We sell survey instruments from a catalogue to survey offices and universities. They ask for an electric drone that cruises on a wing but takes off and lands vertically, to map land that has no runway.

1. It carries up to 2.5 kg, looking straight down. Our standard camera weighs 0.7 kg, measures 72 × 96 mm and reaches 96 mm below its mounting face. It has four M3 threads on a 44 mm square and needs 12 V, 8 W and a trigger lead.
2. One charge gives two minutes of hover and 1.2 hours of cruise at 22 m/s.
3. At full payload the vertical thrust is at least 1.5 times the weight.
4. It can slow to 18 m/s on the wing at full payload, for sharp pictures.
5. Take-off mass stays under the 25 kg limit of its class.
6. Span is at most 3.4 m. It comes apart for an estate car, with no piece longer than 1.8 m, and goes together with one hand tool at most.
7. It lands on level ground at up to 1.2 m/s without damage. Standing, everything but the feet clears the ground by 140 mm, for stubble.
8. It works from −10 to 40 °C in full sun, and may stand in a shower between flights.
9. Batteries are changed without tools. The operator can cut all drive power with the hatches shut, from outside the reach of every propeller.
10. Motors and control-surface actuators can be replaced without breaking a structural glued joint.
11. We expect to sell 100 a year. It is a middle-priced product: cost matters, and any tooling has to pay for itself at that volume.

---

**What 20 kg asks of the air**

I allow 17.5 kg ready to fly, so full payload makes 20 kg, or 196 N. Three cases size the airframe: hover at full thrust, a 3 g pull-up on the wing, and a landing at 1.2 m/s.

The first choice is how to get from hover to cruise. Tilting rotors would use the same motors twice. But each tilt needs a bearing, an actuator and a lock that must not fail, and one propeller has to suit both 49 N of hover thrust and 22 m/s of cruise. I separate the jobs: four fixed lift rotors on two booms, and two tractors on the wing. The price is about 1.8 kg of lift drives that do nothing in cruise.

Each lift rotor must give 49 N in hover. With 24-inch propellers I estimate 1.4 N m at 4,050 rpm. The motor is rated at 1.8 N m for three minutes and peaks at 2.4 N m, for 83 N. Four give 332 N, 1.7 times the weight. The rotors stand 1,282 mm apart across and 1,112 mm fore and aft. The rear discs then pass about 28 mm behind the trailing edge in plan.

A single nose tractor would take the place of the batteries. A tail pusher would put its mass far behind the centre of gravity. Two 18-inch tractors, 708 mm apart, leave the nose free and clear the hull by about 25 mm. Cruise needs an estimated 8.5 N and 0.55 N m from each, against a rating of 0.6 N m.

The wing has 0.92 m². At 18 m/s the air's pressure is 198 Pa, so the lift coefficient is 196/(198 × 0.92) = 1.08, which a cambered section 16 to 17 per cent thick must reach. Span comes to 3,080 mm.

**Energy**

Two 6-cell packs of 22 Ah in series hold 44.4 × 22 = 977 Wh. Two minutes of hover at 68 A take 101 Wh, and 1.2 hours at 700 W take 840 Wh. That leaves 36 Wh, of which the drag of the taller bows takes about 34. More cells would add mass to every hover, but so thin a margin cannot stay, as point 2 below explains.

**Getting rotor thrust into the fuselage**

Each boom lifts with up to 166 N at 641 mm from the centreline. A carbon joiner, 26.9 outside and 23 bore, runs through the fuselage and 255 mm into each wing's spar. At the fuselage's plywood cheek the hover moment is 166 × 0.575 = 95 N m. The pull-up is worse: 294 N at about 0.7 m from the centreline, or 0.634 m from the cheek, gives 186 N m, or 209 MPa before the wing's own weight relieves it. Tube with most fibres lengthways bears over 500 MPa; the order must ask for it.

One rotor at its peak with its partner at hover twists the wing by 34 N × 0.556 m = 19 N m. An incidence pin 139 mm behind the spar takes this as 136 N, so the root rib is 6 mm plywood and solid between the two. The other plywood ribs are 3 mm.

The booms are 7075 tube, 38 × 1.5. At the wing's leading edge 83 N × 471 mm gives 26 MPa. Under the wing the tube is cut open to clear it, so an extruded aluminium keel closes it again and takes the two M5 bolts. The bolts clamp through aluminium sleeves, because nylon would creep under them. The lift motors follow the same rule: their screws clamp two aluminium plates onto an aluminium pad set into the nylon pod.

**Skins that grow, spars that do not**

Glass or carbon laminate would make lighter, stiffer skins, but each needs hours of laying up. At 100 a year I choose thermoformed ABS, 1.5 mm for the hull and 1 mm for the wing. The hull splits at its widest line and its sides lean in from there, so both shells leave their tools.

ABS grows about 0.09 mm per metre and kelvin, and carbon hardly at all. From 20 to −10 °C the skin shortens by 2.7 mm over the metre between the root and the aileron's middle hinge rib. The spar is therefore bonded to the root rib alone, and the other ribs slide on it. The main spar ends 7 mm short of that hinge rib.

The frames and most ribs are laser-cut plywood, with slots where frames and trays meet. Fairings, pods, hatches and tail surfaces are many different shapes in small numbers, so they are printed in PA12 powder without tooling. Powder cannot form a feather edge. Nacelles and root fairings end about 1 mm thick, and a fillet of glue fairs them in.

**Feet**

Separate struts would need four joints that each take the full bending. I bend two bows from 18 × 8 mm 7075 bar and hold each by two clamps, without holes in the bar. With the centre of gravity midway between the rotors, each front foot takes 31 per cent of 14.4 J, or 4.5 J. By curved-beam bending the bow gives about 24 N/mm at a foot, so the force is √(2 × 24 × 4,500) ≈ 460 N. The stress is 460 × 157/192 = 376 MPa, against a yield near 500. If one foot takes that force alone, the far clamp holds 460 × 157/76 = 950 N.

The tractors' tips set the bows' height. Bows 177 mm tall would hold the tips only 100 mm above the ground, 40 mm too low. Mine are 227 mm tall and give 150 mm: the bows sag about 3 mm under 20 kg, and 7 mm are for the wing's droop, bending tolerance and heavier packs. The extra 50 mm cost 80 g in all. They are straight and upright, so an upright force doesn't bend them, but a drifting touch has a longer lever. In cruise they also drag: 4 × 50 × 8 = 1,600 mm² at 296 Pa, with a drag coefficient near 1.5, make 0.7 N on top of the tractors' 17 N. These 4 per cent take about 28 W, or 34 Wh in 1.2 hours, and bring each tractor to 0.57 N m, too near the rating of 0.6 for an estimate: the motor's heat in cruise has to be worked out.

**Controls and electronics**

If the whole cruise pressure of 296 Pa acted on an aileron, it would need 0.38 N m about the hinge. The servos are rated at 1 N m and drive equal 24 mm arms through a rod. All five surfaces use the same servo, each on its own screwed cover with a connector in the bay.

The autopilot and its tray weigh about 113 g on four mounts of 0.7 N/mm. They ring at 25 Hz, well below the rotors' 68 Hz.

Power leads run along the fuselage walls to blind-mating plugs at the wing roots, and from there to the boom plugs. Each lift controller sits on an aluminium bridge that leads its heat into the boom tube, in the rotor's wash.

**Building and opening it**

The leg blocks, junction box and plywood crutch go into the lower shell, then the boards, then the upper shell. Wings are closed over their ribs, and their control surfaces hang on 2 mm pins pushed in from the tips. Propellers go on near the end, and the isolator plug last.

For transport, a knurled nut under the top hatch frees each wing, and a 4 mm key frees each boom. The nose hatch has two draw latches. Packs are strapped; each lifts 62 mm, slides forward and comes out. The isolator plug sits in a well under the nose, 209 mm ahead of the tractors' plane and about 360 mm from the nearest lift disc.

**Check against the brief**

1. Payload: 2.5 kg met, 18 N on each M3 screw at 3 g; supply met, 12 W against 8 W. The camera ends 6 mm above the belly's outside. Straight down: missed. With the wing set 1.25° nose down, the fuselage flies roughly 5° nose up at 22 m/s and 9° at 18 m/s, so the payload plate must be tilted by about 7°, which leaves 2° either way, and the camera's hole in the belly moved aft to suit.
2. Endurance: missed. On paper about 2 Wh are left, which is no landing reserve; the change from hover to cruise, or cold packs, can take more than that. That could drop 20 kg from the sky, so larger packs must leave the customary fifth of their charge after landing. Their size has to be worked out with their own added mass, which also eats into points 3 and 4, and with their way out through the narrow nose.
3. Thrust: met by calculation, 1.7. The four lift drives at peak draw 148 A from packs rated at 110 A, so this is for seconds only.
4. 18 m/s: not shown. The whole wing's greatest lift coefficient has to be worked out against the 1.08, then tested in flight.
5. Mass: met, 20 kg estimated against 25.
6. Span 3.08 m and longest piece 1.72 m, a boom with its blades turned along it: met. One key: met.
7. Landing: on four level feet the bows hold, 376 MPa against 500. One foot taking all 14.4 J would see 680 MPa and bend; its real share has to be worked out and the bows strengthened to suit. The plywood frames behind them and a drifting touch are to be tested. Clearance: not shown. Of the 147 mm under the tractors' tips at 20 kg, 7 mm must cover the wing's droop and the bending tolerance, still to be worked out.
8. Temperature: the spar's travel is met; skins in hot sun and packs in frost are to be tested. Rain: missed. The top hatch has gutters, and a soft red cap closes the camera's hole against splashes while the drone stands; it is pulled off before flight. But the nose hatch has no gutters. To keep water off the packs and bus bars, it needs a soft seal all round and a ledge for it to press on. Their course past the hatch's tongue, lips and latches has to be worked out, and so has the pull that the latches then need.
9. Battery change and isolation: met.
10. Replacement: met. Motors and servos are screwed on.
11. Cost: not costed, nor is the payback of the forming tools and the keel's die; both need quotes. The printed nylon is where I would look first.

The other weak spot is the 1 mm wing skin, which may ripple between ribs up to 154 mm apart; its buckling at 3 g has to be worked out.

The drone modelled below still has the 22 Ah packs, a level payload plate and no seal on its nose hatch. Please don't put it on sale before all three are changed.

design.py (build123d, millimetres) builds the pieces and their assembly, and ends with product, the parts list, where each made piece names the folder of its shop programs. Its other words: bodies: what moves as one, the first standing still; joins: how the copies of a body hold; joints: a tree, each at 0 in the pose drawn; loops: pins that close a linkage; cables: drawn only; order: each copy with the way it comes from, and how far; show: about six seconds of the product at work; carries: the load of its use; yearly: how many are made in a year; spec: the ratings, loads, sizes and flows of such a product; drives: what moves each axis; tools: tool points with their payload; balances: it walks, flies, swims or balances. Part 1 of 4:

FILE: design.py
"""Electric VTOL fixed-wing drone: four lift rotors on two booms, two tractors, ailerons, elevators and rudder.

X runs along the span toward the left wing, Y aft from the tractors' plane, Z up; HERE sets the feet, drawn at GROUND, on z = 0.
"""

import math
from bisect import bisect
from collections import namedtuple
from functools import cache
from itertools import accumulate

from build123d import *


ADD, CUT, KEEP = Mode.ADD, Mode.SUBTRACT, Mode.INTERSECT
SIDES = (1, -1)  # left, right
GLUE = 0.2  # bond line of the shells
BUTT = 0.18  # bond line where two shells meet edge to edge
LEAD_IN = 0.5  # chamfer of bores and spigots
SLOT_TRAVEL = 0.8  # the rear one of two locating holes is a slot, as nylon grows more than plywood or aluminium: travel each way
SEAM = 0.4  # gap round hatches and covers
PLY, RIB = 4, 3  # plywood of frames and ribs
FAR = 2000

# ---------------------------------------------------------------- fuselage
HULL_WALL = 1.5
PARTING = 252  # the widest line, where the two shells meet
HULL_DRAFT = 0.025
HULL_END = 1216
STRIP_T, HULL_STRIP = 1, [(-335, 8), (-250, 14), (520, 14), (840, 9), (1204, 7)]  # joining strip behind the seam: y and width
HULL = [  # y, half width, belly, back, fullness above and below
    (-364, 3, 250, 254, 2, 2), (-361, 13, 241, 263, 2, 2), (-352, 25, 230, 275, 2, 2.1), (-335, 38, 218, 287, 2.1, 2.2),
    (-300, 54, 206, 304, 2.2, 2.4), (-250, 70, 197, 323, 2.3, 2.7), (-150, 91, 187, 349, 2.5, 3.1), (-50, 103, 181, 368, 2.7, 3.4),
    (50, 108, 178, 378, 3, 3.6), (180, 108, 178, 380, 3.2, 3.6), (300, 103, 178, 376, 3.2, 3.6), (400, 94, 178, 370, 3, 3.4),
    (520, 76, 192, 360, 2.7, 2.8), (660, 56, 211, 347, 2.4, 2.4), (840, 40, 226, 331, 2.2, 2.2), (1000, 30, 233, 317, 2.2, 2.2),
    (1240, 17, 239, 301, 2.2, 2.2)]
TAIL_CAP = [(HULL_END + GLUE, 18.3, 238.4, 302.6, 2.2, 2.2), (1228, 16, 239.5, 297, 2.2, 2.2), (1238, 9, 244, 278, 2, 2), (1243, 2, 250, 257, 2, 2)]
HATCH_SILL = [(-325, 303), (-195, 295), (8, 334)]  # side view of the nose hatch's lower edge
HATCH_CORNER = 22
LATCH_Y, LATCH_Z, KEEPER_Z, LATCH_PITCH = -26, 309, 336, 18
TOP_HATCH_Y, TOP_HATCH = 268, (104, 336, 20)  # middle; width, length, corner radius
BOLT_LATCH_Y, BOLT_SLOT = 454, (4, 14)
HOOK_X, HOOK_Z, HOOK_TOE = 29, 342, 3.5  # the top hatch hooks into the spar frame's upper windows; its spring bolt is bonded in while shot
GRIP_Y, GRIP, GRIP_DEPTH, GRIP_LIP = 388, (38, 16, 5), 10, 8  # a closed finger pocket lifts the hatch
GUTTER_Y, GUTTER_X, GUTTER_DEPTH, GUTTER_WALL, GUTTER_FLANGE = (110, 416), (50, 55), 8, 2, 61  # under the hatch's side seams
GUTTER_CLEAR = 1  # the frames pass no load into the gutters
DRAINS, DRAIN_D = [(64, 100), (-64, 100), (0, 420)], 4  # the gutters' water leaves the belly here
BELLY_Y, BELLY_HATCH = 245, (108, 180, 15)  # payload opening
BELLY_SCREWS = [(s * 28, BELLY_Y + e * 83) for e in SIDES for s in SIDES]
BELLY_SEAT = 182
VIEW_D = 56  # the camera looks through this hole in the belly cover
SWITCH_Y, SWITCH_HOLE, SWITCH_SEAT, SWITCH_WALL = -248, 18, 201, 5  # arming switch, sunk under the nose, clear of all six discs
DOMES, DOME_D, DOME_H, COAX_HOLE = (52, 663), 30, 7, 6  # satellite antennas on the back
PORT_Z, PORT_D = 243, 4  # flush airspeed port in the nose

NOSE_FRAME_Y, RING_FRAME_Y, SPAR_FRAME_Y, REAR_FRAME_Y, TAIL_FRAMES_Y = -288, 6, 112, 408, (620, 840)  # front faces
CHEEK_X, CHEEK_FOOT, CHEEK_TAB = 62, 284, (310, 330)
DECK_Z, DECK_TABS, TAB = 296, (170, 350), 30
BATTERY_FRAME_Y, BATTERY_FRAME_TOP, BATTERY_FRAME_SHOULDER = -162, 262, 216
TRAY_Z, TRAY_HALF = 200, 66
CABLE_X, CABLE_Z, CABLE_SLOT = 82, 250, (14, 68)  # cable way along each wall

# ---------------------------------------------------------------- legs
LEGS_Y, BOW_TRACK, BOW_R, BOW_TOP = (50, 383), 390, 145, 177
BOW_W, BOW_T = 18, 8
GROUND = -50  # the feet stand here, so that the tractors' tips clear stubble
CLAMP_X, CLAMP_W, CLAMP_HALF, CLAMP_T, CLAMP_EAR = 38, 10, 22.5, 5, 6  # two clamps hold each bow, which has no holes
CLAMP_SCREW_Y, CLAMP_HOLE = 18, 4.5
LEG_PAD, LEG_PAD_SQUEEZE = 3, 0.5  # rubber, stuck to bow and leg block and squeezed by the clamp
LEG_SEAT = BOW_TOP + LEG_PAD - LEG_PAD_SQUEEZE
NUT_PLATE, NUT_PLATE_Z, NUT_THREAD = (12, 2 * CLAMP_HALF, 6), LEG_SEAT + 4, 4
CLAMP_WINDOW = (CLAMP_W + 4, 2 * CLAMP_HALF + 4, 3.5)  # in the belly
LEG_FRAME_Y, LEG_FRAME_TOP = 2 * LEGS_Y[1] - REAR_FRAME_Y - PLY, 240  # a half frame ahead of the rear leg block

# ---------------------------------------------------------------- wing, from the leading edge of its root chord
Foil = namedtuple("Foil", "x lead trail thick camber edge z strake", defaults=(0, 0.5, 0, 0))
WING = Location((0, 85, 325), (1.25, 0, 0))  # on its legs the wing stands a little nose down
ROOT, TIP = Foil(120, 0, 330, 54, 12, 1.1), Foil(1400, 12, 287, 47, 10, 1.1)
SKIN = 1
EDGE_R, EDGE_ANGLE, EDGE_GAP, EDGE_Z = 8, 110, 0.1, 0.3  # joining strip inside the leading edge
WING_TIP = [TIP._replace(x=TIP.x + GLUE), Foil(1440, 13, 286, 46, 10, 1.1), Foil(1475, 19, 284, 44, 9.5, 1, 1), Foil(1501, 36, 281, 38, 8, 1, 3),
            Foil(1521, 68, 275, 28, 6, 1, 6), Foil(1534, 115, 266, 17, 3.5, 0.8, 10), Foil(1540, 180, 252, 6, 1, 0.6, 13)]
FAIRING = [Foil(54, -30, 340, 70, 8, 3), Foil(76, -28, 339, 68, 8, 3), Foil(94, -20, 336, 64, 8.5, 2.5), Foil(104, -8, 333, 59, 10, 2),
           Foil(112, -2, 331, 55, 11.5, 1.3), ROOT]
# plan of the blunt edge, 1 high, in which the fairing ends on the hull; the glue's fillet fairs it in
FAIRING_LIP = [(102, -15), (94.5, -11), (88.5, 0), (81.5, 20), (72, 60), (68.5, 115), (71.5, 190), (75.5, 245), (74, 280)]
SPAR_Y, SPAR_Z = 96, 11.5
SPAR, OUTER_SPAR, JOINER = (30, 27, 995), (26.9, 25, 500), (26.9, 23, 750)  # carbon tubes: outside, bore, length
OUTER_SPAR_X = 910
PIN_Y, PIN_Z, PIN_D, PIN_THREAD = 235, 7, 10, 6  # incidence pin
PIN_FROM, PIN_SHOULDER, PIN_TO = 46, CHEEK_X + PLY + 0.5, 226
ROOT_RIB = 6  # solid from the spar to the incidence pin, as it passes the boom's pitching moment to the fuselage
RIBS_X, AILERON_RIBS_X = (220, 318, 388, 510, 760), (1000, 1280)  # inboard faces
HARNESS_Y, HARNESS_Z, HARNESS_SLOT = 46, 9, (26, 20)
WING_PLUG, PLUG_NOSE = (14, 40, 16), 7
AILERON_X, AILERON_SPLIT, AILERON_KNUCKLE, AILERON_HORN = 880, 1140, 1124, 1178
AILERON_HINGE = (226, 6.8)
AILERON_CUT, REAR_SPAR_Y, HINGE_RIB = AILERON_HINGE[0] - 8, AILERON_HINGE[0] - 19, 4
SPIGOT = 12

# ---------------------------------------------------------------- nacelles and tractors
NACELLE_X, NACELLE_Z, FIREWALL_Y = 354, 5, -35
NACELLE = [(FIREWALL_Y, 37, -32, 42, 2, 2), (-15, 39, -34, 43, 2, 2), (20, 39, -35, 42, 2, 2), (60, 36, -35, 38, 2, 2),
           (100, 31, -33, 28, 2, 2), (150, 21, -25, 15, 2, 2), (195, 6, -6, 9, 2, 2)]
# half plans of the blunt edges, 1 high, in which the nacelle ends on the wing's top (1) and underside (-1)
NACELLE_LIPS = {1: [(0, 70), (12, 65), (20, 55.5), (27, 43), (36, 34)], -1: [(0, 181), (4, 178.5), (9, 170), (16, 162)]}
FIREWALL_D, FIREWALL_T, CRUISE_PCD = 70, 3, 25
FIREWALL_PCD, FIREWALL_HOLE, FIREWALL_SINK, FIREWALL_BOSS = 56, 3.2, 6.8, 9  # four flush screws free the whole drive
CRUISE_D = 42
CRUISE_FOOT, CRUISE_H, CRUISE_SEAT, CRUISE_HUB = 8, 37, 44, 12
CRUISE_ESC, CRUISE_ESC_Z, NACELLE_HOLE = (26, 56, 11), -29, 24
TRACTOR_LEAN = 4
TRACTOR_BLADE = [(7, 15, 40, 8), (22, 18, 38, 7), (45, 37, 34, 6), (68, 50, 29, 5.5), (110, 43, 23, 4.4), (160, 32, 17, 3.2),
                 (205, 22, 13, 2.2), (223, 17, 12, 1.7), (228, 9, 12, 1.1)]  # radius, chord, blade angle, thickness

# ---------------------------------------------------------------- booms and lift rotors
BOOM_X, BOOM_Y, BOOM_Z = 641, 90, -19
BOOM_D, BOOM_WALL = 38, 1.5
LIFT_ARM = 556
POD_NECK = 66  # here a tube meets a printed pod in a seam
BOOM_HALF = LIFT_ARM - POD_NECK
POD = [(-88, 1.5, -1.5, 1.5, 2, 2), (-83, 7, -6.5, 6.5, 2, 2), (-71, 13.5, -13, 13, 2, 2), (-53, 19, -18.5, 18.5, 2, 2), (-32, 21.5, -20.5, 20.5, 2, 2),
       (0, 22, -20.5, 20.5, 2, 2), (35, 20.5, -19.5, 20, 2, 2), (POD_NECK, 19, -19, 19, 2, 2)]
SEAT_Z = 9
SCOOP = [(-42, 25), (-17, SEAT_Z), (32, SEAT_Z), (56, 25)]  # the motor's seat, sunk into the pod
LEAD_WINDOW_Y, LEAD_WINDOW = 38.5, (12.5, 11, 2)  # the motor's leads go in here, through the scoop's ramp
POD_SPIGOT, SLED_END, SLED_Z = 40, 190, 0
POD_PLAY, POD_SCREWS_Y, POD_SCREW_HOLE = 0.4, (76, 96), 4.5  # two screws draw the spigot down onto the tube's bore
SEAT, PAD, LIFT_PCD = (26, 32, 2), (22, 22, 3), 19  # the motor's screws draw two plates onto the pod's deck, and onto a square pad in it
LIFT_D, LIFT_FOOT_D, LIFT_FOOT = 46, 26, 8
LIFT_H, LIFT_SEAT, LIFT_HUB = 38, 40, 7
LIFT_ESC, LIFT_ESC_Y, LIFT_ESC_Z = (24, 70, 13), 150, -11
BRIDGE_SCREWS, BRIDGE_THREAD, BRIDGE_HOLE = (-20, 20), 3, 3.4  # the controller's heat passes by a bridge to the tube, in the rotor's wash
SHAFT_D = 6
TEETH, MAGNETS, TOOTH_W, SLOT_MOUTH = 24, 28, 2, 1.2  # of all six motors; narrow poles keep the thin can from saturating
LIFT_BLADE = [(7, 16, 6, 6), (28, 20, 14, 5), (55, 42, 22, 5), (88, 54, 19, 4.6), (140, 48, 13, 3.8), (210, 36, 9, 2.8),
              (275, 24, 7, 1.9), (298, 16, 6, 1.4), (305, 7, 6, 1)]
ROTORS = [(1, -1, -1, 88), (-1, -1, 1, 75), (1, 1, 1, 98), (-1, 1, -1, 60)]  # side, front or rear, way of turning, where the blades stand
BOLTS_Y, BOLT_SEATS, BOLT_LENGTHS = (61, 235), (32, 17), (60, 45)
COLUMN_D, COLUMN_FOOT, BOOM_RIB = 12, -17, 40
COLUMN_WIDTHS = (30, 24)  # wide feet hold the boom in roll
SLEEVE_D, SLEEVE_WALL, SLEEVE_PILOT = 8, 1, 1.5  # the boom bolts clamp through these, not through the nylon; their ends locate the boom
KEEL_Y, KEEL_D, KEEL_WALL, KEEL_DECK, KEEL_RIB = (-20, 290), 34.7, 1.5, 3, (8, 9)  # a hollow keel closes the boom under the wing
BOOM_PLUG_Y, BOOM_SOCKET, BOOM_PLUG, BOOM_PLUG_DEPTH = 36, (16, 30, 12), (12, 26, 2.5), 16
SADDLE_GAP = 0.5

# ---------------------------------------------------------------- tail
TAIL_HINGE = 1160
FIN_PLACE = Location((0, 0, 0), (0, -90, 0))  # the fin's span is upright
FIN = [Foil(292, 946, 1215, 24, strake=104), Foil(330, 973, 1213, 23.5, strake=131), Foil(338, 978, 1212, 23.3, strake=92),
       Foil(344, 982, 1211, 23, strake=40), Foil(349, 986, 1211, 22.8, strake=12), Foil(357, 991, 1210, 22.4, strake=3), Foil(372, 1002, 1209, 21.6),
       Foil(440, 1049, 1202, 16.4), Foil(500, 1091, 1196, 11), Foil(512, 1101, 1193, 9), Foil(518, 1108, 1189, 5.5), Foil(520, 1114, 1183, 2.5)]
RUDDER_SPAN, RUDDER_KNUCKLE, RUDDER_HORN = (322, 507), 420, 340
TAILPLANE = [Foil(12, 1000, 1215, 24), Foil(366, 1032, 1209, 16), Foil(379, 1037, 1208, 14.5), Foil(388, 1060, 1205, 9), Foil(391, 1100, 1198, 3)]
ELEVATOR_SPAN, ELEVATOR_KNUCKLE, ELEVATOR_HORN = (32, 365), 210, 100
TAIL_TUBE_Y, TAIL_TUBE_Z, TAIL_TUBE = 1054, 276, (12, 10, 500)
TAIL_SETTING = 4  # degrees nose down, so that the elevators lie near neutral in cruise
TAILPLANE_PLACE = Location((0, TAIL_TUBE_Y, TAIL_TUBE_Z), (TAIL_SETTING, 0, 0)) * Location((0, -TAIL_TUBE_Y, 0))
FIN_POST_Y, FIN_POST_Z, FIN_POST = 1037, 270, (10, 8, 110)
ROOT_WALL = 2.8  # of fin and tailplane, where they are bonded to the shell
TAIL_LEAD_Y, TAIL_LEAD_HOLE, POWDER_HOLE = 1090, 13, 7  # the lead holes pass a servo connector

# ---------------------------------------------------------------- servos and linkages, from the servo's shaft in the plane of its arm
WIRE_D, WIRE_POINT, HINGE_BORE, FLAP_WALL = 2, 0.6, 2.3, 1
BEARING_BORE, FUNNEL = 2.05, (6, 3)  # reamed bearings take up the play; funnels lead the pin through the hollow flaps
END_PLAY, TAIL_PLAY = 2, 1  # at each end of an aileron, and of elevators and rudder
WIRES = {"aileron": (AILERON_X - END_PLAY - HINGE_RIB - 2, 1527), "elevator": (ELEVATOR_SPAN[0] - 8, 390), "rudder": (RUDDER_SPAN[0] - 10, 519)}  # hinge pins, from and to
WIRE_GRIP, WIRE_NOTCH = 3, 4.5  # each pin ends in a notch of the tip, where pliers draw it out
ARM, ROD_CENTRES, HORN_T, HORN_THREAD = 24, 70, 2, 2.5
SERVO_DEPTH, COVER_T = 8.9, 1.2
COVER_AT, COVER = (-15, 9), (58, 62, 4)
BAY = (45, 52, 2)
COVER_SCREWS = [(COVER_AT[0] + i * 25.5, COVER_AT[1] + j * 25) for i in SIDES for j in SIDES]
SERVO_TAB_X, SERVO_SCREWS = -14, (-12.5, 30.5)
BALL_X, SOCKET_END, PILOT = 4, 18, 1.7
CONNECTOR, CONNECTOR_AT = (10.5, 22, 4), (1.7, 23)  # each servo unplugs in its own bay

# ---------------------------------------------------------------- supply and avionics
PACK, PACK_PAD = (63, 195, 75), 3  # 6S 22 Ah, on edge
PACK_FRONT = BATTERY_FRAME_Y + PLY + PACK_PAD
PACK_END, PACK_LIFT = PACK_FRONT + PACK[1], BATTERY_FRAME_TOP + 4 - TRAY_Z - PLY  # a pack lifts over the battery frame to come out
PACKS = [(s * (PACK[0] + 0.5) / 2, PACK_FRONT + PACK[1] / 2, TRAY_Z + PLY) for s in SIDES]
STRAPS_Y, STRAP_W, STRAP_T = (-110, -30), 20, 1.2
END_STRAP_X, END_STRAP_Z = PACK[0] + 1.5, TRAY_Z + PLY + PACK[2] / 2  # a third strap, bonded to the battery frame, draws the packs forward against it
JUNCTION = Location((0, -216, 238))  # underside of the bus bars
BAR_W, BAR_T, BAR_HOLE, TAIL_D = 12, 2, 5.3, 6  # the sockets' solder tails pass right through the bars
Socket = namedtuple("Socket", "size pitch")
PACK_SOCKET, ISOLATOR = Socket((31, 15, 22), 16), Socket((39, 19, 24), 20)  # QS8 and QS10: neither plug enters the other's socket
SOCKET_FLANGE, PLUG_H = (2, 3), 14
SOCKET_Y, BAR_SCREWS_Y, ISOLATOR_Y = 40, (25, 12), 7
LINK_X, BUS_X = ISOLATOR.pitch / 2, ISOLATOR.pitch / 2 + PACK_SOCKET.pitch  # the isolator joins the two link bars; minus is the left bus bar
FUSE_PITCH, FUSE_BODY, BLADE, LUG_REACH = 30, (16, 12, 8), 1, 10  # MIDI fuse with M5 holes
PLUS_Y, WING_FUSE_X, CRUISE_FUSE_X = BAR_SCREWS_Y[1] - FUSE_PITCH, 39, 13  # the main fuse leads from the right bus bar to the plus bar
FEEDS = {1: (BUS_X, PLUS_Y), -1: (BUS_X - 4, sum(BAR_SCREWS_Y) / 2)}  # the power board's fuse and its return are soldered to the bars here
FEED_FUSE = (10, 24)
BOX_Y, BOX, BOX_FLOOR, BOX_TOP, BOX_WALL = -7, (96, 118, 4), -3, 10, 2
LID_SCREWS = [(41, SOCKET_Y), (-41, SOCKET_Y), (0, PLUS_Y - FUSE_PITCH)]
WELL = (48, 38, 6)  # the isolator is pulled from outside, through this well in the belly
BOARD, BOARD_Y, BOARD_Z, BOARD_HOLES = (100, 90, 1.6), BELLY_Y, DECK_Z + PLY + 8, [(i * 43, j * 38) for i in SIDES for j in SIDES]
BOARD_PLUGS = {"supply": (-14, -38), "payload": (2, -38), "arming": (15, -38), "left sensor": (30, -38), "right sensor": (-30, -38),
               "left wing": (44, 10), "right wing": (-44, 10), "left elevator": (33, 38), "rudder": (25, 38), "right elevator": (17, 38),
               "outputs": (-1, 38), "autopilot": (-25, 38)}
PAYLOAD_Z, PAYLOAD_PLATE = DECK_Z - 14, (98, 96, 2)
CAMERA_SCREWS = [(i * 22, j * 22) for i in SIDES for j in SIDES]
PILOT_Y, PILOT_TRAY, DAMPER = 355, (76, 92, 2), 12  # on its four soft mounts the tray rings at 25 Hz, far below the rotors' 68
DAMPERS = [(i * 31, j * 38) for i in SIDES for j in SIDES]
DECK_HOLE_Y, TAIL_SLOT_Y = 178, 300


# ================================================================ features
def block(x0, x1, y0, y1, z0, z1, mode=ADD, at=Location()):
    add(box(x0, x1, y0, y1, z0, z1).moved(at), mode=mode)


def box(x0, x1, y0, y1, z0, z1):
    return Solid.make_box(abs(x1 - x0), abs(y1 - y0), abs(z1 - z0), Plane((min(x0, x1), min(y0, y1), min(z0, z1))))


def peg(start, end, d):
    run = Vector(end) - Vector(start)
    return Solid.make_cylinder(d / 2, run.length, Plane(start, z_dir=run))


def round_bar(start, end, d, mode=ADD, at=Location()):
    add(peg(start, end, d).moved(at), mode=mode)


def posts(places, z0, z1, d, mode=ADD, at=Location()):
    add([peg((x, y, z0), (x, y, z1), d).moved(at) for x, y in places], mode=mode)


def lead_in(points, inward, d):
    """Chamfers the mouths of bores of diameter d."""
    add([Solid.make_cone(d / 2 + 2 * LEAD_IN, d / 2 - LEAD_IN, 3 * LEAD_IN, Plane(Vector(p) - Vector(inward) * LEAD_IN, z_dir=inward)) for p in points], mode=CUT)


def locating_slot(start, inward, d, depth):
    """A slot of width d that runs fore and aft, with its lead-in."""
    mouth = Plane(start, (0, 1, 0), inward)
    with BuildPart(mode=Mode.PRIVATE) as slot:
        with BuildSketch(mouth):
            SlotCenterToCenter(2 * SLOT_TRAVEL, d)
        extrude(amount=depth)
        with BuildSketch(mouth.offset(-LEAD_IN)):
            SlotCenterToCenter(2 * SLOT_TRAVEL, d + 4 * LEAD_IN)
        extrude(amount=3 * LEAD_IN, taper=45)
    add(slot.part, mode=CUT)


def funnel(x, y, z):
    """Opens a hinge bore toward +X, where the pin comes from."""
    add(Solid.make_cone(FUNNEL[0] / 2, WIRE_D / 2, FUNNEL[1], Plane((x, y, z), z_dir=(-1, 0, 0))), mode=CUT)


def slab(centre, size, z0, z1, grow=0):
    """An upright prism with round corners; size is width, length and corner radius."""
    with BuildPart() as part:
        with BuildSketch(Plane((*centre, z0))):
            RectangleRounded(size[0] + 2 * grow, size[1] + 2 * grow, size[2] + grow)
        extrude(amount=z1 - z0)
    return part.part


def blunt(lip, behind, reach):
    """Cuts a feather edge back to the curve lip, drawn in plan; behind closes the outline, and reach is the cut's height."""
    with BuildSketch() as waste:
        with BuildLine():
            Spline(*lip)
            Polyline(lip[-1], *behind, lip[0])
        make_face()
    add(Solid.extrude(waste.face(), (0, 0, reach)), mode=CUT)


def turned(*points):
    """A body of revolution about Z through (radius, z)."""
    return Solid.revolve(Face(Wire.make_polygon([(r, 0, z) for r, z in points])), 360, Axis.Z)


def circle_of(pcd, count, start=45):
    return [(pcd / 2 * math.cos(a), pcd / 2 * math.sin(a)) for a in (math.radians(start + 360 * k / count) for k in range(count))]


def spot(place, x=0, y=0, z=0):
    return list((place * Location((x, y, z))).position)


def way(place, x=0, y=0, z=0):
    return list(Vector(spot(place, x, y, z)) - place.position)


def handed(place, side):
    """The place itself on the left, its mirror image on the right."""
    a, b, c = place.orientation
    return Location((side * place.position.X, place.position.Y, place.position.Z), (a, side * b, side * c))


def mirrored(part):
    with BuildPart() as other:
        add(part.mirror(Plane.YZ))
    return other.part


def even(rows, count, weight=2):
    """Rows at even steps, on curves that pass through the given ones and never overshoot them."""
    steps = [math.hypot(b[0] - a[0], weight * max(abs(v - u) for u, v in zip(a[1:], b[1:]))) for a, b in zip(rows, rows[1:])]
    rates = [[(v - u) / h for u, v in zip(a, b)] for a, b, h in zip(rows, rows[1:], steps)]
    slopes = [rates[0], *([2 * p * q / (p + q) if p * q > 0 else 0 for p, q in zip(a, b)] for a, b in zip(rates, rates[1:])), rates[-1]]
    out = []
    for i in range(count):
        s, k = i * sum(steps) / (count - 1), 0
        while k < len(steps) - 1 and s > steps[k]:
            s, k = s - steps[k], k + 1
        t, h = s / steps[k], steps[k]
        out.append([(1 + 2 * t) * (1 - t) ** 2 * a + t * (1 - t) ** 2 * h * p + t * t * (3 - 2 * t) * b + t * t * (t - 1) * h * q
                    for a, b, p, q in zip(rows[k], rows[k + 1], slopes[k], slopes[k + 1])])
    return out


# ================================================================ streamlined bodies
def half_outline(row, side, mid, draft):
    """Seventeen evenly spaced points over (side 1) or under (-1) the widest line of a section."""
    y, half, z0, z1, above, below = row
    high, power = (z1 - mid, above) if side > 0 else (z0 - mid, below)
    turns = [k * math.pi / 400 for k in range(401)]
    rise = [math.sin(t) ** (2 / power) if 0 < k < 400 else 0 for k, t in enumerate(turns)]
    fine = [((half - draft * abs(high) * r) * math.copysign(abs(math.cos(t)) ** (2 / power), math.cos(t)), mid + high * r) for t, r in zip(turns, rise)]
    run = [0, *accumulate(math.dist(a, b) for a, b in zip(fine, fine[1:]))]
    points = []
    for s in (run[-1] * k / 16 for k in range(17)):
        i = min(bisect(run, s), 400) - 1
        x, z = (a + (b - a) * (s - run[i]) / (run[i + 1] - run[i]) for a, b in zip(fine[i], fine[i + 1]))
        points.append(Vector(x, y, z))
    return points


def sections(rows, count, side, inset=0, mid=0, draft=0, weight=2):
    """The upper or lower curves of a body along Y, inset from its surface."""
    grid = [half_outline(row, side, mid, draft) for row in even(rows, count, weight)]
    curves = []
    for k, ring in enumerate(grid):
        points = []
        for j, p in enumerate(ring):
            along = grid[min(k + 1, count - 1)][j] - grid[max(k - 1, 0)][j]
            across = ring[j + 1] - ring[j - 1] if 0 < j < 16 else Vector(0, 0, side if j == 0 else -side)
            q = p - along.cross(across).normalized() * (side * inset)
            points.append(q + along * ((points[0].Y - q.Y) / along.Y) if points else q)
        step = (points[1] - points[0]).length
        ends = [Vector(-draft, 0, up * side).normalized() * step for up in SIDES]
        curves.append(Edge.make_spline(points, ends, parameters=list(range(17)), scale=False))
    return curves


def body(rows, count, inset=0, mid=0, draft=0, weight=2):
    return Solid.make_loft([Wire(pair) for pair in zip(*(sections(rows, count, side, inset, mid, draft, weight) for side in SIDES))])


HULL_SECTIONS = 52
LINING = HULL_WALL + GLUE  # what is bonded inside the shells lies this far under the outside


@cache
def hull(inset=0):
    return body(HULL, HULL_SECTIONS, inset, PARTING, HULL_DRAFT)


def on_hull(start, toward, inset=0):
    """Where a line from inside meets the hull, with the normal there."""
    hits = hull(inset).find_intersection_points(Axis(start, toward))
    return max(hits, key=lambda hit: (hit[0] - Vector(start)).dot(Vector(toward)))


@cache
def on_side(y, z, inset=0):
    """A place on the left wall: X aft, Y up the wall, Z outward."""
    point, normal = on_hull((0, y, z), (1, 0, 0), inset)
    return Location(Plane(point, Vector(0, 1, 0) - normal * normal.Y, normal))


@cache
def on_back(y, inset=0):
    point, normal = on_hull((0, y, PARTING), (0, 0, 1), inset)
    return Location((0, y, point.Z), (math.degrees(math.atan2(-normal.Y, normal.Z)), 0, 0))


# ================================================================ aerofoils
def foil_point(row, u, side, inset=0):
    """The point of a NACA four-digit section at the fraction u of its chord."""
    def at(v):
        half = 5 * row.thick * (0.2969 * math.sqrt(v) - 0.126 * v - 0.3516 * v ** 2 + 0.2843 * v ** 3 - 0.1036 * v ** 4) + row.edge * v
        line = row.camber * ((0.8 * v - v * v) / 0.16 if v < 0.4 else (0.2 + 0.8 * v - v * v) / 0.36)
        return Vector(row.x, row.lead + v * (row.trail - row.lead) - row.strake * max(0, 1 - v / 0.3) ** 2, row.z + line + side * half)

    if u == 0:
        return at(0) + Vector(0, inset, 0)
    run = (at(u) - at(u - 1e-6)).normalized()
    return at(u) + Vector(0, run.Z, -run.Y) * (inset * side)


def foil_points(row, side, inset=0, rear=1):
    return [foil_point(row, rear * (1 - math.cos(math.pi * k / 40)), side, inset) for k in range(21)]


def foil(row, inset=0, rear=1):
    upper, lower = (foil_points(row, side, inset, rear) for side in SIDES)
    return Wire([Edge.make_spline(upper[::-1] + lower[1:], parameters=list(range(41))), Edge.make_line(lower[-1], upper[-1])])


def fraction(row, y):
    return (y - row.lead) / (row.trail - row.lead)


def height(row, y, side, inset=0):
    u = fraction(row, y)
    return foil_point(row, u + fraction(row, y) - fraction(row, foil_point(row, u, side, inset).Y), side, inset).Z


def row_at(rows, x):
    k = min(max(bisect([r.x for r in rows], x), 1), len(rows) - 1)
    a, b = rows[k - 1], rows[k]
    return Foil(*(p + (q - p) * (x - a.x) / (b.x - a.x) for p, q in zip(a, b)))


def wing_row(x):
    return row_at([ROOT, TIP], x)


def cored(row, wall):
    """The section of the room inside a printed skin."""
    return row._replace(lead=row.lead + 2 * wall, trail=row.trail - 6 * wall, thick=row.thick - 2.2 * wall, edge=0.3, strake=0)


def surface(rows, count=0, weight=1):
    """A wing-like solid: straight from row to row, or faired through count sections."""
    return Solid.make_loft([foil(Foil(*r)) for r in (even(rows, count, weight) if count else rows)], ruled=not count)


def wing_body(x0, x1, inset, rear=0.9):
    return Solid.make_loft([foil(wing_row(x), inset, rear) for x in (x0, x1)], ruled=True)


JOINER_AT, PIN_AT, HARNESS_AT = (spot(WING, 0, y, z)[1:] for y, z in ((SPAR_Y, SPAR_Z), (PIN_Y, PIN_Z), (HARNESS_Y, HARNESS_Z)))
SIDE_HOLES = [(*JOINER_AT, 28), (*PIN_AT, 12), (*HARNESS_AT, 24), (TAIL_TUBE_Y, TAIL_TUBE_Z, 12.4),
              (*spot(TAILPLANE_PLACE, y=TAIL_LEAD_Y)[1:], TAIL_LEAD_HOLE)]  # y, z, diameter
BACK_HOLES = [*((y, COAX_HOLE) for y in DOMES), (FIN_POST_Y, 10.4), (TAIL_LEAD_Y, TAIL_LEAD_HOLE)]  # y, diameter
CLAMPS = [(s * CLAMP_X, y) for y in LEGS_Y for s in SIDES]
WELL_AT = spot(JUNCTION, 0, ISOLATOR_Y)[:2]
LATCH_HOLE = PILOT  # the latches' screws bite in shell and pad


# ================================================================ fuselage shells and hatches
def hatch_profile(lift=0, short=0):
    """Side view of what lies above the nose hatch's seam."""
    sill = [(y - short, z + lift) for y, z in HATCH_SILL]
    with BuildSketch(Plane.YZ) as profile:
        with BuildLine():
            ThreePointArc(*sill)
            Polyline(sill[-1], (sill[-1][0], 420), (sill[0][0], 420), sill[0])
        make_face()
        fillet(profile.vertices().group_by(Axis.X)[-1].sort_by(Axis.Y)[0], HATCH_CORNER)
    return profile.sketch


def sill_z(y):
    return Edge.make_three_point_arc(*HATCH_SILL).intersect(Axis((y, 0, 0), (0, 1, 0))).vertices()[0].Y


def make_upper_shell():
    with BuildPart() as part:
        add(hull())
        block(-FAR, FAR, -FAR, HULL_END, PARTING + BUTT / 2, FAR, KEEP)
        add(hull(HULL_WALL), mode=CUT)
        extrude(hatch_profile(), amount=150, both=True, mode=CUT)
        add(slab((0, TOP_HATCH_Y), TOP_HATCH, 340, 400), mode=CUT)
        add(slab((0, BOLT_LATCH_Y + 6), (*BOLT_SLOT, 1.9), 340, 400), mode=CUT)
        holes = [peg((-150, y, z), (150, y, z), d) for y, z, d in SIDE_HOLES] + [peg((0, y, 290), (0, y, 400), d) for y, d in BACK_HOLES]
        holes += [peg((e * LATCH_PITCH / 2, 0, -5), (e * LATCH_PITCH / 2, 0, 5), LATCH_HOLE).moved(place) for place in latch_places(LATCH_Z) for e in SIDES]
        add(holes, mode=CUT)
    return part.part


def make_lower_shell():
    with BuildPart() as part:
        add(hull())
        block(-FAR, FAR, -FAR, HULL_END, 0, PARTING - BUTT / 2, KEEP)
        add(hull(HULL_WALL), mode=CUT)
        add(slab((0, BELLY_Y), BELLY_HATCH, 170, 200), mode=CUT)
        add([slab(place, CLAMP_WINDOW, 170, 200) for place in CLAMPS] + [slab(WELL_AT, WELL, 170, 210)], mode=CUT)
        posts([(0, SWITCH_Y)], 170, 210, SWITCH_HOLE, CUT)
        posts(DRAINS, 170, 200, DRAIN_D, CUT)
        round_bar((0, -380, PORT_Z), (0, -345, PORT_Z), PORT_D + 0.1, CUT)
    return part.part


def strip_width(y):
    k = min(max(bisect([row[0] for row in HULL_STRIP], y), 1), len(HULL_STRIP) - 1)
    (y0, w0), (y1, w1) = HULL_STRIP[k - 1], HULL_STRIP[k]
    return w0 + (w1 - w0) * (y - y0) / (y1 - y0)


@cache
def strip_line(inset=0):
    """Plan of the left joining strip, whose two edges lie against the shells."""
    (y0, _), (y1, _), points = HULL_STRIP[0], HULL_STRIP[-1], []
    for y in (y0 + (y1 - y0) * (k / 28) ** 1.5 for k in range(29)):
        point, normal = min((on_hull((0, y, PARTING + s * strip_width(y) / 2), (1, 0, 0), LINING) for s in SIDES), key=lambda hit: hit[0].X)
        points.append(Vector(point.X, y) - Vector(normal.X, normal.Y).normalized() * inset)
    return Edge.make_spline(points)


def strip_notch(y0, y1):
    """Room for the strip, and above it for its way in over the lower shell's edge: x, lower and upper z."""
    x = min(strip_line(STRIP_T).intersect(Plane.XZ.offset(-y)).vertices()[0].X for y in (y0, y1))
    half = max(strip_width(y0), strip_width(y1)) / 2
    return x - GLUE, PARTING - half - GLUE, PARTING + half + STRIP_LIFT + GLUE


STRIP_LIFT = max(width for _, width in HULL_STRIP) / 2 + 0.3


def make_hull_strip():
    """One shape serves both sides, turned over."""
    outer, inner = strip_line(), strip_line(STRIP_T)
    rows = [(HULL_STRIP[0][0] - 2, HULL_STRIP[0][1]), *HULL_STRIP[1:-1], (HULL_STRIP[-1][0] + 2, HULL_STRIP[-1][1])]
    with BuildPart() as part:
        with BuildSketch():
            with BuildLine():
                add([outer, inner])
                Line(outer @ 0, inner @ 0)
                Line(outer @ 1, inner @ 1)
            make_face()
        extrude(amount=STRIP_LIFT + 1, both=True)
        with BuildSketch(Plane.YZ):
            Polygon(*((y, -width / 2) for y, width in rows), *((y, width / 2) for y, width in rows[::-1]), align=None)
        extrude(amount=150, mode=KEEP)
    return part.part


def gutter_floor(y):
    return on_hull((TOP_HATCH[0] / 2, y, PARTING), (0, 0, 1))[0].Z - GUTTER_DEPTH


@cache
def make_left_gutter():
    """A channel that is open at both ends; its inner lip is the hatch's ledge."""
    (y0, y1), (x0, x1) = GUTTER_Y, GUTTER_X
    floor = [(y, gutter_floor(y)) for y in (y0 + (y1 - y0) * k / 6 for k in range(7))]
    with BuildPart() as part:
        block(x1, GUTTER_FLANGE, y0, y1, 340, 400)
        add(hull(2 * LINING), mode=CUT)
        for wall, mode in ((GUTTER_WALL, ADD), (0, CUT)):
            with BuildSketch(Plane.YZ.offset(x0 - wall)):
                with BuildLine():
                    bed = Spline(*((y, z - wall) for y, z in floor))
                    Polyline(bed @ 1, (y1, 400), (y0, 400), bed @ 0)
                make_face()
            extrude(amount=x1 - x0 + 2 * wall, mode=mode)
        add(hull(LINING), mode=KEEP)
        block(0, x0 + 1, y0, SPAR_FRAME_Y + PLY, floor[0][1] + 3.5, 400, CUT)  # the hatch's front edge dips here as it opens
    return part.part


def latch_places(z, lift=0.1):
    left = on_side(LATCH_Y, z) * Location((0, 0, lift))
    return [handed(left, side) for side in SIDES]


def tongue(y0, y1, y2):
    """A tab that hangs from a hatch between y1 and y2, and reaches under the shell to y0."""
    tab = (hull(LINING + 0.1) & box(-12, 12, y0, y1 + 1, 285, 400)) + (hull(HULL_WALL / 2) & box(-12, 12, y1, y2, 285, 400))
    return tab - hull(2 * LINING)


def make_nose_hatch():
    rim = [on_hull((0, y, sill_z(y)), (1, 0, 0), HULL_WALL)[0] for y in range(-240, -39, 40)]
    with BuildPart() as lips:  # they locate the hatch inside the sill
        with BuildSketch(Plane.XY.offset(280)):
            with BuildLine():
                outer, inner = (Spline(*((p.X - gap, p.Y) for p in rim)) for gap in (0.7, 2.3))
                Line(outer @ 0, inner @ 0)
                Line(outer @ 1, inner @ 1)
            make_face()
            mirror(about=Plane.YZ)
        extrude(amount=70)
        extrude(hatch_profile(lift=-5), amount=150, both=True, mode=KEEP)
        for place in latch_places(KEEPER_Z):
            block(-13, 13, -4, 4, -7, 0, at=place)
        add(hull(HULL_WALL / 2), mode=KEEP)
    with BuildPart() as part:
        add(hull())
        extrude(hatch_profile(lift=0.15, short=SEAM), amount=150, both=True, mode=KEEP)
        add(hull(HULL_WALL), mode=CUT)
        add([*lips.solids(), *tongue(-313, -295, -285).solids()])
        for place in latch_places(KEEPER_Z):
            posts([(e * LATCH_PITCH / 2, 0) for e in SIDES], -8, 1, PILOT, CUT, place)
    return part.part


def make_top_hatch():
    rear, latch = TOP_HATCH_Y + TOP_HATCH[1] / 2, on_back(BOLT_LATCH_Y, LINING)
    grip, pocket = on_back(GRIP_Y), (GRIP[0], GRIP[1] + GRIP_LIP, GRIP[2])
    with BuildPart() as ribs:  # two hooks that swing into the spar frame as the rear edge comes down, five stiffeners, the latch's lug and the pocket's cup
        with BuildSketch(*(Plane.YZ.offset(s * HOOK_X - 7) for s in SIDES)):
            with Locations((SPAR_FRAME_Y + PLY + SEAM, HOOK_Z - SEAM)):
                Polygon((0, 50), (0, 0), (1 - HOOK_TOE, 0), (-HOOK_TOE, -0.6), (-HOOK_TOE, -2), (0, -4), (3.5, -4), (5.5, 50), align=None)
        extrude(amount=14)
        block(-47, 47, SPAR_FRAME_Y + PLY + SEAM, SPAR_FRAME_Y + PLY + 5, HOOK_Z + 26, 400)
        with BuildSketch(*(Plane.YZ.offset(s * 46 - 1.2) for s in SIDES)):
            edge = [(y, on_hull((46, y, PARTING), (0, 0, 1))[0].Z - drop) for y, drop in ((SPAR_FRAME_Y + 7, 9), (180, 13), (300, 13), (REAR_FRAME_Y - 3, 7))]
            Polygon(*edge, (edge[-1][0], 400), (edge[0][0], 400), align=None)
        extrude(amount=2.4)
        for y in (215, 315):
            block(-46, 46, y - 0.8, y + 0.8, on_back(y).position.Z - 10, 400)
        block(-6, 6, rear - BOLT_LATCH_Y - 8, rear - BOLT_LATCH_Y - 2, -9, 10, at=latch)
        round_bar((0, -40, -4), (0, 0, -4), 3.2, CUT, latch)
        add(slab((0, GRIP_LIP / 2), pocket, -GRIP_DEPTH - HULL_WALL, 5, HULL_WALL).moved(grip))
        add(hull(HULL_WALL / 2), mode=KEEP)
    with BuildPart() as part:
        add(hull())
        add(slab((0, TOP_HATCH_Y), TOP_HATCH, 340, 400, -SEAM), mode=KEEP)
        add(hull(HULL_WALL), mode=CUT)
        add(ribs.solids())
        add([slab((0, 0), GRIP, -5, 5).moved(grip), slab((0, GRIP_LIP / 2), pocket, -GRIP_DEPTH, -2.5).moved(grip)], mode=CUT)
    return part.part


def make_belly_cover():
    with BuildPart() as part:
        add(hull())
        add(slab((0, BELLY_Y), BELLY_HATCH, 170, 200, -SEAM), mode=KEEP)
        add(hull(HULL_WALL), mode=CUT)
        posts(BELLY_SCREWS, 179, BELLY_SEAT, 10)
        posts(BELLY_SCREWS, 170, 179.3, 7, CUT)
        posts(BELLY_SCREWS, 170, 190, 3.4, CUT)
        posts([(0, BELLY_Y)], 170, 190, VIEW_D, CUT)
    return part.part


def make_belly_sill():
    with BuildPart() as part:
        add(slab((0, BELLY_Y), BELLY_HATCH, 170, 200, 9))
        add(hull(2 * LINING), mode=CUT)
        add(slab((0, BELLY_Y), BELLY_HATCH, 170, BELLY_SEAT + 9, -0.5))
        add(slab((0, BELLY_Y), BELLY_HATCH, 160, 210, -3), mode=CUT)
        posts(BELLY_SCREWS, 170, BELLY_SEAT + 7, 14)
        add(hull(LINING), mode=KEEP)
        posts(BELLY_SCREWS, 170, BELLY_SEAT, 10.8, CUT)
        posts(BELLY_SCREWS, 170, 200, 4, CUT)
        lead_in([(x, y, BELLY_SEAT) for x, y in BELLY_SCREWS], (0, 0, 1), 4)
    return part.part


def make_tail_cap():
    with BuildPart() as plug:  # spigot
        with BuildSketch(Plane.XZ.offset(10 - HULL_END)):
            add(frame_outline(HULL_END - PLY, HULL_WALL + 0.1))
        extrude(amount=-11.5)
    with BuildPart() as part:
        add(body(TAIL_CAP, 10, mid=PARTING, draft=HULL_DRAFT, weight=0.3))
        add(plug.part)
        add(body([(HULL_END - 12, 14, 243, 297, 2, 2), (HULL_END + 4, 13.5, 243, 295, 2, 2), (1229, 10, 244, 285, 2, 2), (1237, 3, 249, 262, 2, 2)], 8, mid=PARTING), mode=CUT)
    return part.part


def antenna_dome(y):
    place = on_back(y)
    with BuildPart() as part:
        add(turned((0, -5), (DOME_D / 2, -5), (DOME_D / 2, DOME_H), (0, DOME_H)))
        fillet(part.edges().sort_by(Axis.Z)[-1], 5)
        block(-7.7, 7.7, -7.7, 7.7, -6, DOME_H - 2, CUT)
        add(hull(-0.15).moved(place.inverse()), mode=CUT)
    return part.part


def make_front_dome():
    return antenna_dome(DOMES[0])


def make_rear_dome():
    return antenna_dome(DOMES[1])


def make_latch_pad():
    with BuildPart() as part:
        block(-14, 14, -4, 4, -5, 0)
        posts([(e * LATCH_PITCH / 2, 0) for e in SIDES], -5, 0, PILOT, CUT)
    return part.part


# ================================================================ frames and trays
def frame_outline(y, inset=LINING):
    """The inside of the hull at the narrower face of a frame, drawn in the XZ plane."""
    station = y if y < 180 else y + PLY
    cut = Face.make_rect(FAR, FAR, Plane.XZ.offset(-station)) & hull(inset)
    return Plane.XZ.to_local_coords(cut.faces()[0].moved(Location((0, -station, 0))))


def cable_slots():
    with Locations(*((s * CABLE_X, CABLE_Z) for s in SIDES)):
        SlotOverall(CABLE_SLOT[1], CABLE_SLOT[0], rotation=90, mode=CUT)


def cheek_slots():
    with Locations(*((s * (CHEEK_X + PLY / 2), sum(CHEEK_TAB) / 2) for s in SIDES)):
        Rectangle(PLY + GLUE, CHEEK_TAB[1] - CHEEK_TAB[0] + GLUE, mode=CUT)


def side_notches(x, width, z0, z1):
    with Locations(*((s * (x + width / 2), (z0 + z1) / 2) for s in SIDES)):
        Rectangle(width, z1 - z0, mode=CUT)


def strip_notches(y):
    x, z0, z1 = strip_notch(y, y + PLY)
    side_notches(x, 10, z0, z1)


def gutter_notches(y):
    x = GUTTER_X[0] - GUTTER_WALL - GUTTER_CLEAR
    side_notches(x, GUTTER_FLANGE + GUTTER_CLEAR - x, min(gutter_floor(y), gutter_floor(y + PLY)) - GUTTER_WALL - GUTTER_CLEAR, 400)


def window(x, z, width, high, radius):
    with Locations((x, z)):
        RectangleRounded(width, high, radius, mode=CUT)


def make_nose_frame():
    with BuildPart() as part:
        with BuildSketch(Plane.XZ):
            add(frame_outline(NOSE_FRAME_Y))
            window(0, 380, 300, 200, 1)
            for s in SIDES:
                window(s * 32, 246, 22, 36, 10)
            strip_notches(NOSE_FRAME_Y)
        extrude(amount=-PLY)
    return part.part


def make_battery_frame():
    with BuildPart() as part:
        with BuildSketch(Plane.XZ):
            add(frame_outline(BATTERY_FRAME_Y))
            window(0, BATTERY_FRAME_TOP + 100, 300, 200, 1)
            side_notches(END_STRAP_X - GLUE, 50, BATTERY_FRAME_SHOULDER, 400)
            with Locations((0, TRAY_Z + PLY / 2)):
                Rectangle(2 * TAB + GLUE, PLY + GLUE, mode=CUT)
        extrude(amount=-PLY)
    return part.part


def make_ring_frame():
    with BuildPart() as part:
        with BuildSketch(Plane.XZ):
            add(frame_outline(RING_FRAME_Y))
            with Locations((0, TRAY_Z)):
                Rectangle(2 * (TRAY_HALF + GLUE), PLY + PACK_LIFT + PACK[2] + 2, align=(Align.CENTER, Align.MIN), mode=CUT)
            cable_slots()
            strip_notches(RING_FRAME_Y)
        extrude(amount=-PLY)
    return part.part


def make_spar_frame():
    with BuildPart() as part:
        with BuildSketch(Plane.XZ):
            add(frame_outline(SPAR_FRAME_Y))
            for s in SIDES:
                window(s * HOOK_X, 250, 38, 56, 12)
                window(s * HOOK_X, HOOK_Z - 17, 38, 34, 11)
            window(0, 364, 20, 10, 4)
            with Locations((0, TRAY_Z + PLY / 2)):
                Rectangle(2 * TAB + GLUE, PLY + GLUE, mode=CUT)
            cable_slots()
            cheek_slots()
            strip_notches(SPAR_FRAME_Y)
            gutter_notches(SPAR_FRAME_Y)
        extrude(amount=-PLY)
    return part.part


def make_leg_frame():
    """With the rear frame it holds the rear leg block, and leads a landing's loads into the shell's sides."""
    with BuildPart() as part:
        with BuildSketch(Plane.XZ):
            add(frame_outline(LEG_FRAME_Y))
            window(0, LEG_FRAME_TOP + 100, 300, 200, 1)
        extrude(amount=-PLY)
    return part.part


def make_rear_frame():
    with BuildPart() as part:
        with BuildSketch(Plane.XZ):
            add(frame_outline(REAR_FRAME_Y))
            window(0, 250, 130, 56, 24)
            window(0, 328, 96, 44, 16)
            cheek_slots()
            strip_notches(REAR_FRAME_Y)
            gutter_notches(REAR_FRAME_Y)
        extrude(amount=-PLY)
    return part.part


def make_receiver_frame():
    with BuildPart() as part:
        with BuildSketch(Plane.XZ):
            add(frame_outline(TAIL_FRAMES_Y[0]))
            window(0, 305, 60, 44, 20)
            strip_notches(TAIL_FRAMES_Y[0])
        extrude(amount=-PLY)
    return part.part


def make_tail_frame():
    with BuildPart() as part:
        with BuildSketch(Plane.XZ):
            add(frame_outline(TAIL_FRAMES_Y[1]))
            window(0, 274, 46, 70, 22)
            strip_notches(TAIL_FRAMES_Y[1])
        extrude(amount=-PLY)
    return part.part

def make_cheek():
    front, rear = SPAR_FRAME_Y + PLY, REAR_FRAME_Y
    with BuildPart() as part:
        with BuildSketch(Plane.YZ):
            Polygon((front, CHEEK_FOOT), (rear, CHEEK_FOOT), (rear, 346), (330, 357), (200, 366), (front, 364), align=None)
            with Locations(((front + rear) / 2, sum(CHEEK_TAB) / 2)):
                Rectangle(rear - front + 2 * PLY, CHEEK_TAB[1] - CHEEK_TAB[0])
            with Locations(tuple(JOINER_AT)):
                Circle(JOINER[0] / 2 + 0.1, mode=CUT)
            with Locations(tuple(PIN_AT)):
                Circle(PIN_THREAD / 2 + 0.2, mode=CUT)
            with Locations(*((y, DECK_Z + PLY / 2) for y in DECK_TABS)):
                Rectangle(TAB + GLUE, PLY + GLUE, mode=CUT)
            window(254, 328, 76, 34, 14)
            window(370, 324, 44, 24, 10)
        extrude(amount=PLY)
    return part.part


def make_deck():
    front, rear = SPAR_FRAME_Y + PLY, REAR_FRAME_Y
    with BuildPart() as part:
        with BuildSketch():
            with Locations((0, (front + rear) / 2)):
                Rectangle(2 * CHEEK_X, rear - front)
            with Locations(*((0, y) for y in DECK_TABS)):
                Rectangle(2 * (CHEEK_X + PLY), TAB)
            with Locations(*((x, BOARD_Y + y) for x, y in BOARD_HOLES), *((x, PILOT_Y + y) for x, y in DAMPERS)):
                Circle(1.7, mode=CUT)
            window(0, DECK_HOLE_Y, 90, 22, 10)
            window(0, BOARD_Y, 70, 56, 14)
            window(0, PILOT_Y, 44, 60, 14)
            window(BOARD_PLUGS["rudder"][0], TAIL_SLOT_Y, 28, 10, 4)
        extrude(amount=PLY)
    return part.part


def make_battery_tray():
    front = BATTERY_FRAME_Y + PLY
    with BuildPart() as part:
        with BuildSketch() as outline:
            with Locations((0, (front + SPAR_FRAME_Y) / 2)):
                Rectangle(2 * TRAY_HALF, SPAR_FRAME_Y - front)
                chamfer(outline.vertices().group_by(Axis.Y)[0], 3)
                Rectangle(2 * TAB, SPAR_FRAME_Y - front + 2 * PLY)
            with Locations(*((s * TRAY_HALF, y) for s in SIDES for y in STRAPS_Y)):
                Rectangle(2 * (TRAY_HALF - PACK[0] - 0.25), STRAP_W + 2, mode=CUT)
            for s in SIDES:
                for y in STRAPS_Y:
                    window(s * 30, y, 32, 56, 10)
        extrude(amount=PLY)
    return part.part


def leg_block(y, front, rear):
    """A ribbed box on the belly, with a pillar over each clamp."""
    clamps = [(s * CLAMP_X, y) for s in SIDES]
    with BuildPart() as pockets:
        for x0, x1 in ((-58, -47), (-45, -31), (-29, -1), (1, 29), (31, 45), (47, 58)):
            block(x0, x1, front + 2, y - 1, 170, TRAY_Z + 1)
            block(x0, x1, y + 1, rear - 2, 170, TRAY_Z + 1)
        add([slab(place, (*NUT_PLATE[:2], 0.5), 160, 210, 2.5) for place in clamps], mode=CUT)
        add(hull(2 * LINING), mode=KEEP)
    with BuildPart() as part:
        block(-60, 60, front, rear, 170, TRAY_Z)
        add(hull(LINING), mode=KEEP)
        add(pockets.part, mode=CUT)
        add([slab(place, CLAMP_WINDOW, LEG_SEAT, NUT_PLATE_Z, -0.5) for place in clamps])
        add([slab(place, (*NUT_PLATE[:2], 0.5), NUT_PLATE_Z, 210, GLUE) for place in clamps], mode=CUT)
        posts([(x, y + e * CLAMP_SCREW_Y) for x, _ in clamps for e in SIDES], 170, 200, CLAMP_HOLE, CUT)
    return part.part


def make_front_leg_block():
    return leg_block(LEGS_Y[0], RING_FRAME_Y + PLY, SPAR_FRAME_Y)


def make_rear_leg_block():
    return leg_block(LEGS_Y[1], LEG_FRAME_Y + PLY, REAR_FRAME_Y)


def make_leg_bow():
    x, top = BOW_TRACK / 2, BOW_TOP - BOW_T / 2
    with BuildPart() as part:
        with BuildLine(Plane.XZ) as path:
            FilletPolyline((-x, GROUND), (-x, top), (x, top), (x, GROUND), radius=BOW_R)
        with BuildSketch(Plane((-x, 0, GROUND))):
            Rectangle(BOW_T, BOW_W)
        sweep(path=path.wire())
    return part.part


def make_leg_clamp():
    """It hangs from its two ears; the sides of its slot keep the bow from turning."""
    slot, depth = BOW_W + 0.2, LEG_SEAT - BOW_TOP + BOW_T
    with BuildPart() as part:
        with BuildSketch(Plane.YZ) as outline:
            Rectangle(2 * CLAMP_HALF, CLAMP_EAR, align=(Align.CENTER, Align.MAX))
            Rectangle(slot + 2 * CLAMP_T - 1, depth + CLAMP_T, align=(Align.CENTER, Align.MAX))
            fillet(outline.vertices().group_by(Axis.Y)[0], CLAMP_T)
            Rectangle(slot, depth, align=(Align.CENTER, Align.MAX), mode=CUT)
        extrude(amount=CLAMP_W / 2, both=True)
        posts([(0, e * CLAMP_SCREW_Y) for e in SIDES], -CLAMP_EAR, 0, CLAMP_HOLE, CUT)
    return part.part


def make_nut_plate():
    return plate(NUT_PLATE, [(0, e * CLAMP_SCREW_Y) for e in SIDES], NUT_THREAD, 2)  # tapped M4


def make_tail_block():
    z, web = TAIL_TUBE_Z, (FIN_POST_Y + TAIL_TUBE_Y) / 2 - 0.5
    with BuildPart() as part:
        block(-40, 40, web - 10, web + 10, 220, 330)
        add(hull(2 * LINING), mode=CUT)
        block(-40, 40, web - 1.5, web + 1.5, 220, 330)
        round_bar((-40, TAIL_TUBE_Y, z), (40, TAIL_TUBE_Y, z), TAIL_TUBE[0] + 5)
        posts([(0, FIN_POST_Y)], FIN_POST_Z - 2, 330, FIN_POST[0] + 5)
        add(hull(LINING), mode=KEEP)
        round_bar((-50, TAIL_TUBE_Y, z), (50, TAIL_TUBE_Y, z), TAIL_TUBE[0] + GLUE, CUT)
        posts([(0, FIN_POST_Y)], FIN_POST_Z, 340, FIN_POST[0] + GLUE, CUT)
        round_bar((0, web - 3, PARTING), (0, web + 3, PARTING), 22, CUT)
        x, z0, z1 = strip_notch(web - 10, web + 10)
        add([box(s * (x - LINING), s * 40, web - 11, web + 11, z0, z1) for s in SIDES], mode=CUT)
    return part.part


# ================================================================ control surfaces
def flap_section(row, hinge_y, inset=0):
    """A round nose about the hinge, and the section's own lines behind it."""
    u0 = fraction(row, hinge_y)
    u1 = 1 - (1 - u0) * 0.25 * bool(inset)
    top, bottom = (Vector(row.x, hinge_y, height(row, hinge_y, side) - side * (0.2 + inset)) for side in SIDES)
    nose = (top + bottom) / 2 - Vector(0, (top.Z - bottom.Z) / 2, 0)
    upper, lower = ([start, foil_point(row, (u0 + u1) / 2, side, inset), foil_point(row, u1, side, inset)] for start, side in zip((top, bottom), SIDES))
    return Wire([Edge.make_three_point_arc(top, nose, bottom), Edge.make_spline(lower), Edge.make_line(lower[-1], upper[-1]), Edge.make_spline(upper[::-1])])


def servo_seat(rows, x, hinge, flip=False):
    """Places of a servo's shaft and of its horn: the cover lies flush with the skin, and the rod has its one length."""
    row, y = row_at(rows, x + COVER_AT[0] * (-1 if flip else 1)), hinge[0] - ROD_CENTRES
    tilt = math.atan2(height(row, y + 40, -1) - height(row, y - 22, -1), 62)
    z = height(row, y + COVER_AT[1], -1) - COVER_AT[1] * math.tan(tilt) + SERVO_DEPTH / math.cos(tilt)
    y = hinge[0] - math.sqrt(ROD_CENTRES ** 2 - (z - hinge[1]) ** 2)
    over = Location((x, 0, 0)) * Rotation(0, 180 * flip, 0)
    return [over * Location((0, *place), (math.degrees(tilt), 0, 0)) for place in ((y, z), hinge)]


AILERON_SEAT = servo_seat([ROOT, TIP], AILERON_HORN, AILERON_HINGE)
ELEVATOR_SEAT = servo_seat(TAILPLANE, ELEVATOR_HORN, (TAIL_HINGE, 0))
RUDDER_SEAT = servo_seat(FIN, RUDDER_HORN, (TAIL_HINGE, 0), flip=True)


def flap(rows, span, hinge, knuckle=None, horn=None):
    """A hollow flap; each wall that the pin meets from inside has a funnel."""
    (x0, x1), (y, z) = span, hinge
    walls = [x0 + 2] + ([knuckle + 4] if knuckle else []) + ([horn.position.X + 3] if horn else [])
    with BuildPart() as room:
        add(Solid.make_loft([flap_section(row_at(rows, x), y, FLAP_WALL) for x in (x0 + 2, x1 - 2)], ruled=True))
        if knuckle:
            block(knuckle - 4, knuckle + 4, y - 30, y + 5.5, z - 30, z + 30, CUT)
        if horn:
            block(-3, 3, -30, 16, -30, 30, CUT, horn)
        for x in walls:
            block(x - 1, x + FUNNEL[1], y - 30, y + 4.5, z - 30, z + 30, CUT)
    with BuildPart() as part:
        add(Solid.make_loft([flap_section(row_at(rows, x), y) for x in span], ruled=True))
        add(room.part, mode=CUT)
        if knuckle:
            block(knuckle - 2.5, knuckle + 2.5, y - 30, y + 4.2, z - 30, z + 30, CUT)
        if horn:
            block(-HORN_T / 2 - 0.1, HORN_T / 2 + 0.1, -3.3, 14.3, -30, 3.1, CUT, horn)
        round_bar((x0, y, z), (x1, y, z), BEARING_BORE, CUT)
        round_bar((x0 + 8, y, z), (x1 - 8, y, z), HINGE_BORE, CUT)
        for x in walls:
            funnel(x + FUNNEL[1], y, z)
        lead_in([(x1, y, z)] + ([(knuckle - 2.5, y, z)] if knuckle else []), (-1, 0, 0), BEARING_BORE)
        round_bar((x0, y + 8, z), (x0 + 3, y + 8, z), 5, CUT)
    return part.part


AILERON_SPANS = [(AILERON_X, AILERON_SPLIT), (AILERON_SPLIT + 0.1, TIP.x - END_PLAY)]


@cache
def make_left_inner_aileron():
    y, z = AILERON_HINGE
    with BuildPart() as part:
        add(flap([ROOT, TIP], AILERON_SPANS[0], AILERON_HINGE, knuckle=AILERON_KNUCKLE))
        round_bar((AILERON_SPLIT - 1, y + 8, z), (AILERON_SPLIT + 4, y + 8, z), 4.8)  # peg into the outer part
    return part.part


@cache
def make_left_outer_aileron():
    return flap([ROOT, TIP], AILERON_SPANS[1], AILERON_HINGE, horn=AILERON_SEAT[1])


@cache
def make_left_elevator():
    return flap(TAILPLANE, ELEVATOR_SPAN, (TAIL_HINGE, 0), ELEVATOR_KNUCKLE, ELEVATOR_SEAT[1])


def make_rudder():
    return flap(FIN, RUDDER_SPAN, (TAIL_HINGE, 0), RUDDER_KNUCKLE, RUDDER_SEAT[1])
